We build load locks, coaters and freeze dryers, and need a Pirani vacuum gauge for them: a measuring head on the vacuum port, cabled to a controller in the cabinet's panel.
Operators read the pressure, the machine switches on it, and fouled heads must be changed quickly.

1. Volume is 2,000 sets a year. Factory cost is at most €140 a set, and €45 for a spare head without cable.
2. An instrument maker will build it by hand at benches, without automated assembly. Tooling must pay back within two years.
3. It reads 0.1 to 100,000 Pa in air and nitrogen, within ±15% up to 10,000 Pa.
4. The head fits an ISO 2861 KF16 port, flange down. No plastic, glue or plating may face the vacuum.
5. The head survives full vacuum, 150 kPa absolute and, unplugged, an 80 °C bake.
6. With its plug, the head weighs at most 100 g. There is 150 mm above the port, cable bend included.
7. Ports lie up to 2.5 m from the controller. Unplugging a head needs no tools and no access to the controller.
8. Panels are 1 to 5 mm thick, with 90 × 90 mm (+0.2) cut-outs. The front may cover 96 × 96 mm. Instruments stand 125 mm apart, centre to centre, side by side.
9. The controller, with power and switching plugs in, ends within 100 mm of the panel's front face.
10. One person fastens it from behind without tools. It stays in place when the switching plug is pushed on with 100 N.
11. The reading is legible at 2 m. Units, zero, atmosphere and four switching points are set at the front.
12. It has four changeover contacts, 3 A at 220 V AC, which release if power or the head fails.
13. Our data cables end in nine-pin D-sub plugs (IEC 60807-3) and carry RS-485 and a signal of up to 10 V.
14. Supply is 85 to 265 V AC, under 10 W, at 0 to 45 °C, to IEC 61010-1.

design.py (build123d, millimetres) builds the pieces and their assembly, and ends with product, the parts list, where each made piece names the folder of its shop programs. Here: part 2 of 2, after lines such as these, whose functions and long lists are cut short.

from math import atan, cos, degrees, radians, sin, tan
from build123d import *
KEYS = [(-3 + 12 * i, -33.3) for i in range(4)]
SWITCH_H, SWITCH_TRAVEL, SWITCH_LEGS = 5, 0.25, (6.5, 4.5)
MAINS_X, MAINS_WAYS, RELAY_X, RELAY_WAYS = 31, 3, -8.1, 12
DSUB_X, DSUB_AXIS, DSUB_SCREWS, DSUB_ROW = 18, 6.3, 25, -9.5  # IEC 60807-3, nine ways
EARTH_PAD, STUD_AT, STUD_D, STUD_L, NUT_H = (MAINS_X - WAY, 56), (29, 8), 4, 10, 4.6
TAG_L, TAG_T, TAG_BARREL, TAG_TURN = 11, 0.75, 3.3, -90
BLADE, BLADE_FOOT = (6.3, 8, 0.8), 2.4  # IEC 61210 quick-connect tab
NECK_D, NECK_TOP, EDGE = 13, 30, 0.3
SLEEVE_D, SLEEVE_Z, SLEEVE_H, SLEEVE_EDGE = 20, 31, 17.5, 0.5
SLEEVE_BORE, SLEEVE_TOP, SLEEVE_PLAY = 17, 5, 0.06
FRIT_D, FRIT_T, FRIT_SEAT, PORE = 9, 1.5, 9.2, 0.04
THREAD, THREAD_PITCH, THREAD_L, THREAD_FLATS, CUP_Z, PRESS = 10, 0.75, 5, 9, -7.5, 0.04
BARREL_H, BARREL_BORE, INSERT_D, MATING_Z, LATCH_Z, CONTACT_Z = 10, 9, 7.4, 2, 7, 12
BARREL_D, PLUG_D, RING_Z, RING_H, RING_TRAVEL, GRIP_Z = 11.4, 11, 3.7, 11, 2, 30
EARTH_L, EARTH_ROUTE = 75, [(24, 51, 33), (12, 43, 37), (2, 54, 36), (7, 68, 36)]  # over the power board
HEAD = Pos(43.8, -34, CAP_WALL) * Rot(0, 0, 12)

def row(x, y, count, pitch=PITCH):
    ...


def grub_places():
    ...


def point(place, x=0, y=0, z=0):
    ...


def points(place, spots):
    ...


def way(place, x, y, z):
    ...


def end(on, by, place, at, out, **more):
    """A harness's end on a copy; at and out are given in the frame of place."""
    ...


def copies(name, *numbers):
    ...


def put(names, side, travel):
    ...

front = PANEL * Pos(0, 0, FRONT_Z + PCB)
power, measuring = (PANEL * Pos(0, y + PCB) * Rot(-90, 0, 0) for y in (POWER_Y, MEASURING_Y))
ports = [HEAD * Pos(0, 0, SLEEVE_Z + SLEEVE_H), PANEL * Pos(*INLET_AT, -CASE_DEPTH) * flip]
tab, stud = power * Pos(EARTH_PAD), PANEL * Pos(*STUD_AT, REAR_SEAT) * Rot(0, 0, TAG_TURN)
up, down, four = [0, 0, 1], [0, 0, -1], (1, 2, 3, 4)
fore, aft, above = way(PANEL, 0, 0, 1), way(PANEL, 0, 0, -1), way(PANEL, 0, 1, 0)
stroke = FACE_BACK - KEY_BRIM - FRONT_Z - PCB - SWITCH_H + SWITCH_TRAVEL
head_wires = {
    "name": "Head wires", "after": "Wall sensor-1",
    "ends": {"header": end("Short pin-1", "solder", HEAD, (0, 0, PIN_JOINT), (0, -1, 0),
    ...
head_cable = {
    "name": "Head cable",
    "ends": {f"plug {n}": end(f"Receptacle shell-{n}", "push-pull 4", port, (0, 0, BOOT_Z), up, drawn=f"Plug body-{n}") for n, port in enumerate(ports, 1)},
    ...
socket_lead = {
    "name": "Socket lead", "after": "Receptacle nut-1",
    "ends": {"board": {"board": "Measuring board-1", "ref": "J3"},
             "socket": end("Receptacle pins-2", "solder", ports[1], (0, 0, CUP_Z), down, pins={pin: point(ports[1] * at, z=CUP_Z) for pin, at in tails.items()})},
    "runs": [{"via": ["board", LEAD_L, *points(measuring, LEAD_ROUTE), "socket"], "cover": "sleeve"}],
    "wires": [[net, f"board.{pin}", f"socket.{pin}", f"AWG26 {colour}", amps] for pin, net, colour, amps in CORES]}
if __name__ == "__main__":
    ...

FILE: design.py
    earth_lead = {  # its receptacle is fully insulated, and locks in the tab's hole
        "name": "Earth lead", "after": "Earth tag-1",
        "ends": {"tab": end("Earth tab-1", "spade 6.3", tab, (0, 0, BLADE_FOOT + BLADE[1]), up, row=aft),
                 "stud": end("Earth stud-1", "ring M4", stud, (0, -TAG_L, TAG_BARREL / 2), (0, -1, 0), drawn="Earth tag-1")},
        "runs": [["tab", EARTH_L, *points(power, EARTH_ROUTE), "stud"]],
        "wires": [["PE", "tab.1", "stud.1", "0.75 mm2 green-yellow"]]}

    ivory = "#cfd0c6 plastic"
    digit = "seven-segment LED digit 14.2 mm, green, common cathode, 2.1 V 10 mA"
    switch = "snap-dome push switch 6 mm square, 5 high, 1.6 N, 12 V 50 mA"
    receptacle = "push-pull circular panel receptacle M10 x 0.75, 4 pins, 125 V 3 A"
    plug = "push-pull circular cable plug with screwed cable clamp, 4 contacts, 125 V 3 A"
    seal = "glass-to-metal header 9 mm, 2 pins 0.8 x 9, Kovar with matched sealing glass 7052, helium-tested"
    terminal = "pluggable screw terminal 5.08 mm, {} ways, 300 V 10 A"
    product = {
        "name": "Pirani vacuum gauge with panel controller",
        "yearly": 2000,
        "pieces": {
            "Case": {"folder": "case", "material": "ABS V0", "finish": ivory},
            "Bezel": {"folder": "bezel", "material": "ABS V0", "finish": ivory},
            "Rear plate": {"folder": "rear_plate", "material": "aluminium 5052-H32", "finish": "aluminium"},
            "Panel clamp": {"folder": "panel_clamp", "material": "acetal (POM)", "finish": ivory},
            "Overlay": {"folder": "overlay", "material": "PET", "finish": "#aebac0 plastic"},
            "Display filter": {"folder": "display_filter", "material": "PC", "finish": "clear"},
            "Key": {"folder": "key", "material": "ABS", "finish": "#505a5e plastic"},
            "Front board": {"folder": "front_board", "material": "FR4", "finish": "green plastic"},
            "Measuring board": {"folder": "measuring_board", "material": "FR4", "finish": "green plastic"},
            "Power board": {"folder": "power_board", "material": "FR4", "finish": "green plastic"},
            "Cell body": {"folder": "cell_body", "material": "stainless steel 316L", "finish": "stainless steel"},
            "Sleeve": {"folder": "sleeve", "material": "stainless steel 304", "finish": "polished stainless steel",
                       "threads": [{"male": False, "d": THREAD, "pitch": THREAD_PITCH, "from": [0, 0, SLEEVE_H - SLEEVE_TOP], "to": [0, 0, SLEEVE_H]}]},
            "Long support": {"folder": "long_support", "material": "nickel alloy Kovar", "finish": "steel"},
            "Dust cap": {"folder": "dust_cap", "material": "LDPE", "finish": "#ccd6dc plastic", "flexible": True},
            "Header": {"bought": seal, "material": "nickel alloy Kovar", "finish": "steel", "grams": 0.7},
            "Glass bead": {"bought": seal, "material": "sealing glass 7052", "finish": "clear", "grams": 0.01},
            "Short pin": {"bought": seal, "material": "nickel alloy Kovar", "finish": "steel", "grams": 0.04},
            "Filament": {"bought": "coiled tungsten filament wire 0.2 x 22, 63 ohm, 0.15 W", "material": "tungsten", "finish": "steel", "grams": 0.001},
            "Inlet filter": {"bought": "sintered 316L filter disc 9 x 1.5, 40 micron", "material": "stainless steel 316L", "finish": "stainless steel", "grams": 0.5},
            "Circlip": {"bought": "bore circlip DIN 472 10 x 1, stainless", "material": "stainless spring steel", "finish": "stainless steel", "grams": 0.3, "flexible": True},
            "Set screw": {"bought": "ISO4026 M2x2", "finish": "stainless steel"},
            "Wall sensor": {"bought": "Pt1000 thin-film temperature sensor 2.3 x 2, with insulated leads", "material": "ceramic Al2O3", "finish": "white plastic", "grams": 0.02},
            "Receptacle shell": {"bought": receptacle, "material": "brass, nickel plated", "finish": "nickel", "grams": 5,
                                 "threads": [{"male": True, "d": THREAD, "pitch": THREAD_PITCH, "from": [0, 0, 0], "to": [0, 0, -THREAD_L]}]},
            "Receptacle insert": {"bought": receptacle, "material": "phenolic", "finish": "black plastic", "grams": 0.4},
            "Receptacle pins": {"bought": receptacle, "material": "brass, gold plated", "finish": "gold", "grams": 0.4},
            "Receptacle nut": {"bought": "panel nut M10 x 0.75", "material": "brass, nickel plated", "finish": "nickel", "grams": 1,
                               "threads": [{"male": False, "d": THREAD, "pitch": THREAD_PITCH, "from": [0, 0, 0], "to": [0, 0, 2]}]},
            "Earth stud": {"bought": "STUD M4x10"},
            "Earth tag": {"bought": "crimp ring terminal M4, bare, 0.5-1.5 mm2", "material": "copper, tinned", "finish": "tin", "grams": 0.6},
            "Earth nut": {"bought": "serrated flange nut M4, class 8, zinc plated", "material": "steel, class 8", "finish": "zinc steel", "grams": 1.5,
                          "threads": [{"male": False, "d": STUD_D, "pitch": 0.7, "from": [0, 0, 0], "to": [0, 0, NUT_H]}]},
            "Earth tab": {"bought": "quick-connect tab terminal 6.3 x 0.8 for boards, 2 legs at 5.08, 15 A", "material": "brass, tinned", "finish": "tin", "grams": 0.5},
            "Joint sleeve": {"bought": "heat-shrink sleeve 1.5 x 5, adhesive-lined", "material": "rubber", "finish": "black rubber", "grams": 0.01},
            "Twist tie": {"bought": "twist tie 4 x 120, wire-cored PVC tape", "material": "PVC", "finish": "black plastic", "grams": 0.3, "flexible": True},
            "Plug body": {"bought": plug, "material": "brass, nickel plated", "finish": "nickel", "grams": 9},
            "Plug insert": {"bought": plug, "material": "phenolic", "finish": "black plastic", "grams": 0.9},
            "Plug latch": {"bought": plug, "material": "phosphor bronze", "finish": "nickel", "grams": 0.04, "flexible": True},
            "Plug ring": {"bought": plug, "material": "brass, nickel plated", "finish": "nickel", "grams": 2.5},
            "Boot": {"bought": "heat-shrink sleeve 4.2 x 27.5", "material": "rubber", "finish": "black rubber", "grams": 0.2},
            "Digit body": {"bought": digit, "material": "PBT", "finish": "#4c565a plastic", "grams": 2},
            "Digit LED segments": {"bought": digit, "material": "epoxy", "finish": "#98a49f plastic", "grams": 0.1},
            "LED": {"bought": "LED lamp 3 mm flat top on a spacer, green, 2.1 V 10 mA", "material": "epoxy", "finish": "#55686a plastic", "grams": 0.15},
            "Switch body": {"bought": switch, "material": "pa6", "finish": "black plastic", "grams": 0.25},
            "Switch button": {"bought": switch, "material": "pom", "finish": "grey plastic", "grams": 0.03},
            "Link socket": {"bought": "board-to-board socket strip, 8 ways at 2.54, 3 A", "material": "PBT and tinned bronze", "finish": "black plastic", "grams": 0.4},
            "Link header": {"bought": "board-to-board angled pin strip, 8 ways at 2.54, 3 A", "material": "PBT and tinned brass", "finish": "black plastic", "grams": 0.6},
            "Mains header": {"bought": "coded angled terminal header 5.08 mm, 3 ways, 300 V 10 A", "material": "PA66 and tinned brass", "finish": "black plastic", "grams": 1.3},
            "Relay header": {"bought": "angled terminal header 5.08 mm, 12 ways, 300 V 10 A", "material": "PA66 and tinned brass", "finish": "green plastic", "grams": 5},
            "Mains terminal": {"bought": "coded " + terminal.format(MAINS_WAYS), "material": "pa66", "finish": "black plastic", "grams": 2},
            "Mains terminal clamps": {"bought": "coded " + terminal.format(MAINS_WAYS), "material": "brass, tinned", "finish": "tin", "grams": 3},
            "Relay terminal": {"bought": terminal.format(RELAY_WAYS), "material": "pa66", "finish": "green plastic", "grams": 8},
            "Relay terminal clamps": {"bought": terminal.format(RELAY_WAYS), "material": "brass, tinned", "finish": "tin", "grams": 12},
            "Data socket": {"bought": "D-sub socket, 9 ways, angled", "material": "tinned steel", "finish": "nickel", "grams": 9,
                            "threads": [{"male": False, "d": 2.84, "pitch": 0.635, "from": [x, 0, DSUB_AXIS], "to": [x, -6, DSUB_AXIS]} for x, _ in row(0, 0, 2, DSUB_SCREWS)]},
            "Jack screw": {"bought": "D-sub jack screw 4-40 UNC", "material": "brass, nickel plated", "finish": "nickel", "grams": 0.8,
                           "threads": [{"male": True, "d": 2.84, "pitch": 0.635, "from": [0, 0, 0], "to": [0, 0, -6.5]}]},
            "Screw": {"bought": "TAPPING 2.2x8"},
        },
        "bodies": {"frame": ["Case-1"], **{f"key {n}": [f"Key-{n}"] for n in four}, **{f"button {n}": [f"Switch button-{n}"] for n in four},
                   **{f"plug {n}": [f"{part}-{n}" for part in ("Plug body", "Plug insert", "Plug latch", "Boot")] for n in (1, 2)},
                   **{f"ring {n}": [f"Plug ring-{n}"] for n in (1, 2)}},
        "joins": [
            ["Bezel-1", "Case-1", "snap"], ["Display filter-1", "Bezel-1", "glue"], ["Overlay-1", "Display filter-1", "glue"],
            ["Earth stud-1", "Rear plate-1", "press"],
            *[[name, "Front board-1", "solder"] for name in copies("Digit body", *range(1, 6)) + copies("LED", *range(1, 9))
              + copies("Switch body", *four) + copies("Link socket", 1, 2, 3)],
            *[[name, "Power board-1", "solder"] for name in ("Link header-1", "Mains header-1", "Relay header-1", "Earth tab-1")],
            *[[name, "Measuring board-1", "solder"] for name in ("Link header-2", "Link header-3", "Data socket-1")],
            # Plugs that their sprung contacts hold, and that pull off by hand
            *[[f"Link header-{n}", f"Link socket-{n}", "press"] for n in (1, 2, 3)],
            ["Mains terminal-1", "Mains header-1", "press"], ["Relay terminal-1", "Relay header-1", "press"],
            # Inside the bought header: glass fused to metal
            *[[f"Glass bead-{n}", name, "weld"] for n in (1, 2) for name in ("Header-1", f"Short pin-{n}")],
            # Resistance welds, in a jig, at the support and the filament; a pulsed laser seam goes through the header's rim.
            ["Long support-1", "Short pin-2", "weld"],
            ["Filament-1", "Long support-1", "weld"], ["Filament-1", "Short pin-1", "weld"], ["Header-1", "Cell body-1", "weld"],
            ["Circlip-1", "Cell body-1", "snap"], ["Wall sensor-1", "Cell body-1", "glue"], ["Dust cap-1", "Cell body-1", "snap"],
            # Thread locker.
            ["Receptacle shell-1", "Sleeve-1", "glue"], *[[name, "Data socket-1", "glue"] for name in copies("Jack screw", 1, 2)],
            # Inside the bought connectors; the cable clamp is drawn in one with the plug
            *[[f"{a}-{n}", f"{b}-{n}", how] for n in (1, 2) for a, b, how in [
                ("Receptacle pins", "Receptacle insert", "press"), ("Receptacle insert", "Receptacle shell", "crimp"), ("Boot", "Plug body", "clamp")]],
            *[[name, "Receptacle pins-2", "glue"] for name in copies("Joint sleeve", *four)],  # by their lining, as they shrink
        ],
        "joints": [{"name": f"{part} {n}", "type": "slide", "on": "frame", "moves": f"{part} {n}", "at": point(front, *at, SWITCH_H), "axis": aft, "range": [0, travel]}
                   for part, travel in (("key", stroke), ("button", SWITCH_TRAVEL)) for n, at in zip(four, KEYS)]
        + [{"name": f"unplug {n}", "type": "slide", "on": "frame", "moves": f"plug {n}", "at": point(port, z=LATCH_Z), "axis": way(port, *up), "range": [0, BARREL_H],
            "comes_out": True, "after": {f"release {n}": RING_TRAVEL}, "holds_by": [f"Plug latch-{n}", f"Receptacle shell-{n}"]}
           for n, port in enumerate(ports, 1)]
        + [{"name": f"release {n}", "type": "slide", "on": f"plug {n}", "moves": f"ring {n}", "at": point(port, z=RING_Z), "axis": way(port, *up), "range": [0, RING_TRAVEL]}
           for n, port in enumerate(ports, 1)],
        "followers": [{"joint": f"button {n}", "between": [f"Switch button-{n}", f"Key-{n}"], "toward": -1} for n in four],
        "stops": [{"joint": f"key {n}", "at": 0, "between": [f"Key-{n}", "Bezel-1"]} for n in four],
        "harnesses": [head_wires, head_cable, socket_lead, earth_lead],
        "order": [
            {"group": "feedthrough", "steps": [
                {"put": ["Header-1", *copies("Glass bead", 1, 2), *copies("Short pin", 1, 2)]},
                put(["Long support-1"], down, 10), put(["Filament-1"], way(HEAD, 0, 1, 0), 10)]},
            {"group": "cell", "steps": [
                {"put": ["Cell body-1"]}, put(["@feedthrough"], up, 40), put(["Inlet filter-1"], down, 10), put(["Circlip-1"], down, 10),
                put(["Wall sensor-1"], up, 10)]},
            {"group": "shield", "steps": [{"put": ["Sleeve-1"]}, put(["Receptacle shell-1", "Receptacle insert-1", "Receptacle pins-1"], up, 15)]},
            *[{"group": f"plug {n}", "steps": [{"put": [f"Plug body-{n}", f"Plug insert-{n}", f"Plug latch-{n}", f"Plug ring-{n}"]}, put([f"Boot-{n}"], side, 15)]}
              for n, side in ((1, up), (2, aft))],
            {"group": "head", "steps": [
                {"put": ["@cell"]}, put(["@shield"], up, 20), *[put([f"Set screw-{n}"], way(HEAD * at, *up), 5) for n, at in enumerate(grub_places(), 1)],
                put(["Dust cap-1"], down, 10), put(["@plug 1"], up, 15)]},
            {"group": "display", "steps": [
                {"put": ["Front board-1"]}, put(copies("Link socket", 1, 2, 3), aft, 10),
                *[put([f"Switch body-{n}", f"Switch button-{n}"], fore, 10) for n in four],
                *[put([f"Digit body-{n}", f"Digit LED segments-{n}"], fore, 15) for n in range(1, 6)], put(copies("LED", *range(1, 9)), fore, 15)]},
            {"group": "power", "steps": [{"put": ["Power board-1"]}, put(["Link header-1", "Mains header-1", "Relay header-1", "Earth tab-1"], above, 25)]},
            {"group": "measuring", "steps": [{"put": ["Measuring board-1"]}, put(["Link header-2", "Link header-3", "Data socket-1"], above, 25)]},
            {"group": "front", "steps": [
                {"put": ["Bezel-1"]}, put(copies("Key", *four), aft, 20), put(["@display"], aft, 20), put(copies("Screw", *four), aft, 20),
                put(["@power"], aft, 20), put(["@measuring"], aft, 15)]},
            {"group": "rear", "steps": [
                {"put": ["Rear plate-1"]}, put(["Earth stud-1"], aft, 15),
                put(["Receptacle shell-2", "Receptacle insert-2", "Receptacle pins-2"], aft, 15),
                put(["Receptacle nut-1"], fore, 15), put(copies("Joint sleeve", *four), fore, 10), put(["Earth tag-1"], fore, 15), put(["Earth nut-1"], fore, 15)]},
            {"put": ["Case-1"]}, put(["@front"], fore, 95), put(["@rear"], aft, 20), put(copies("Screw", 5, 6, 7, 8), aft, 20),
            put(copies("Jack screw", 1, 2), aft, 20), put(["Display filter-1"], fore, 10), put(["Overlay-1"], fore, 10),
            put(["Mains terminal-1", "Mains terminal clamps-1"], aft, 20), put(["Relay terminal-1", "Relay terminal clamps-1"], aft, 20),
            put(["@plug 2"], aft, 15), put(["@head"], up, 110), {"put": ["Twist tie-1"], "in_place": "tied"}, put(copies("Panel clamp", 1, 2), up, 110),
        ],
        "show": [{"move": {"release 1": RING_TRAVEL}, "seconds": 0.4}, {"move": {"unplug 1": BARREL_H}, "seconds": 0.8},
                 {"move": {"unplug 1": 0}, "seconds": 0.8}, {"move": {"release 1": 0}, "seconds": 0.3}, {"light": True, "seconds": 1.3},
                 *[{"move": {f"key {n}": to}, "seconds": 0.3} for n in four for to in (stroke, 0)]],
        "beside": copies("Panel clamp", 1, 2),
        "spec": {"mates": [["Cell body-1", "KF16 flange", point(HEAD), down]],
                 "vacuum": ["Cell body-1", "Header-1", "Glass bead-1", "Glass bead-2", "Long support-1", "Short pin-1", "Short pin-2",
                            "Filament-1", "Inlet filter-1", "Circlip-1"],
                 "meets": ["air", "N2"], "mbar": 0.001, "bar": 1.5, "bake_c": 80, "range_c": [0, 45],
                 "volts": 230, "watts": 4,  # the installer wires live, neutral and earth to the mains terminal
                 "hot": {"Filament-1": 145},  # with the trimmer at its end; it is set to 120
                 "loads": [{"in": "Cell body-1", "bar": 1.5}, {"on": "Relay terminal-1", "newtons": 100, "way": fore}],
                 "flows": [{"of": "air", "bar": 1.5, "in": point(HEAD, z=1), "out": point(HEAD, 0, 1.5, NECK_TOP), "bore": PORE}],  # through the porous filter
                 "work": [{"drive": "key 1", "by": "finger", "out": "button 1", "travel": SWITCH_TRAVEL, "newtons": 1.6}]},
    }
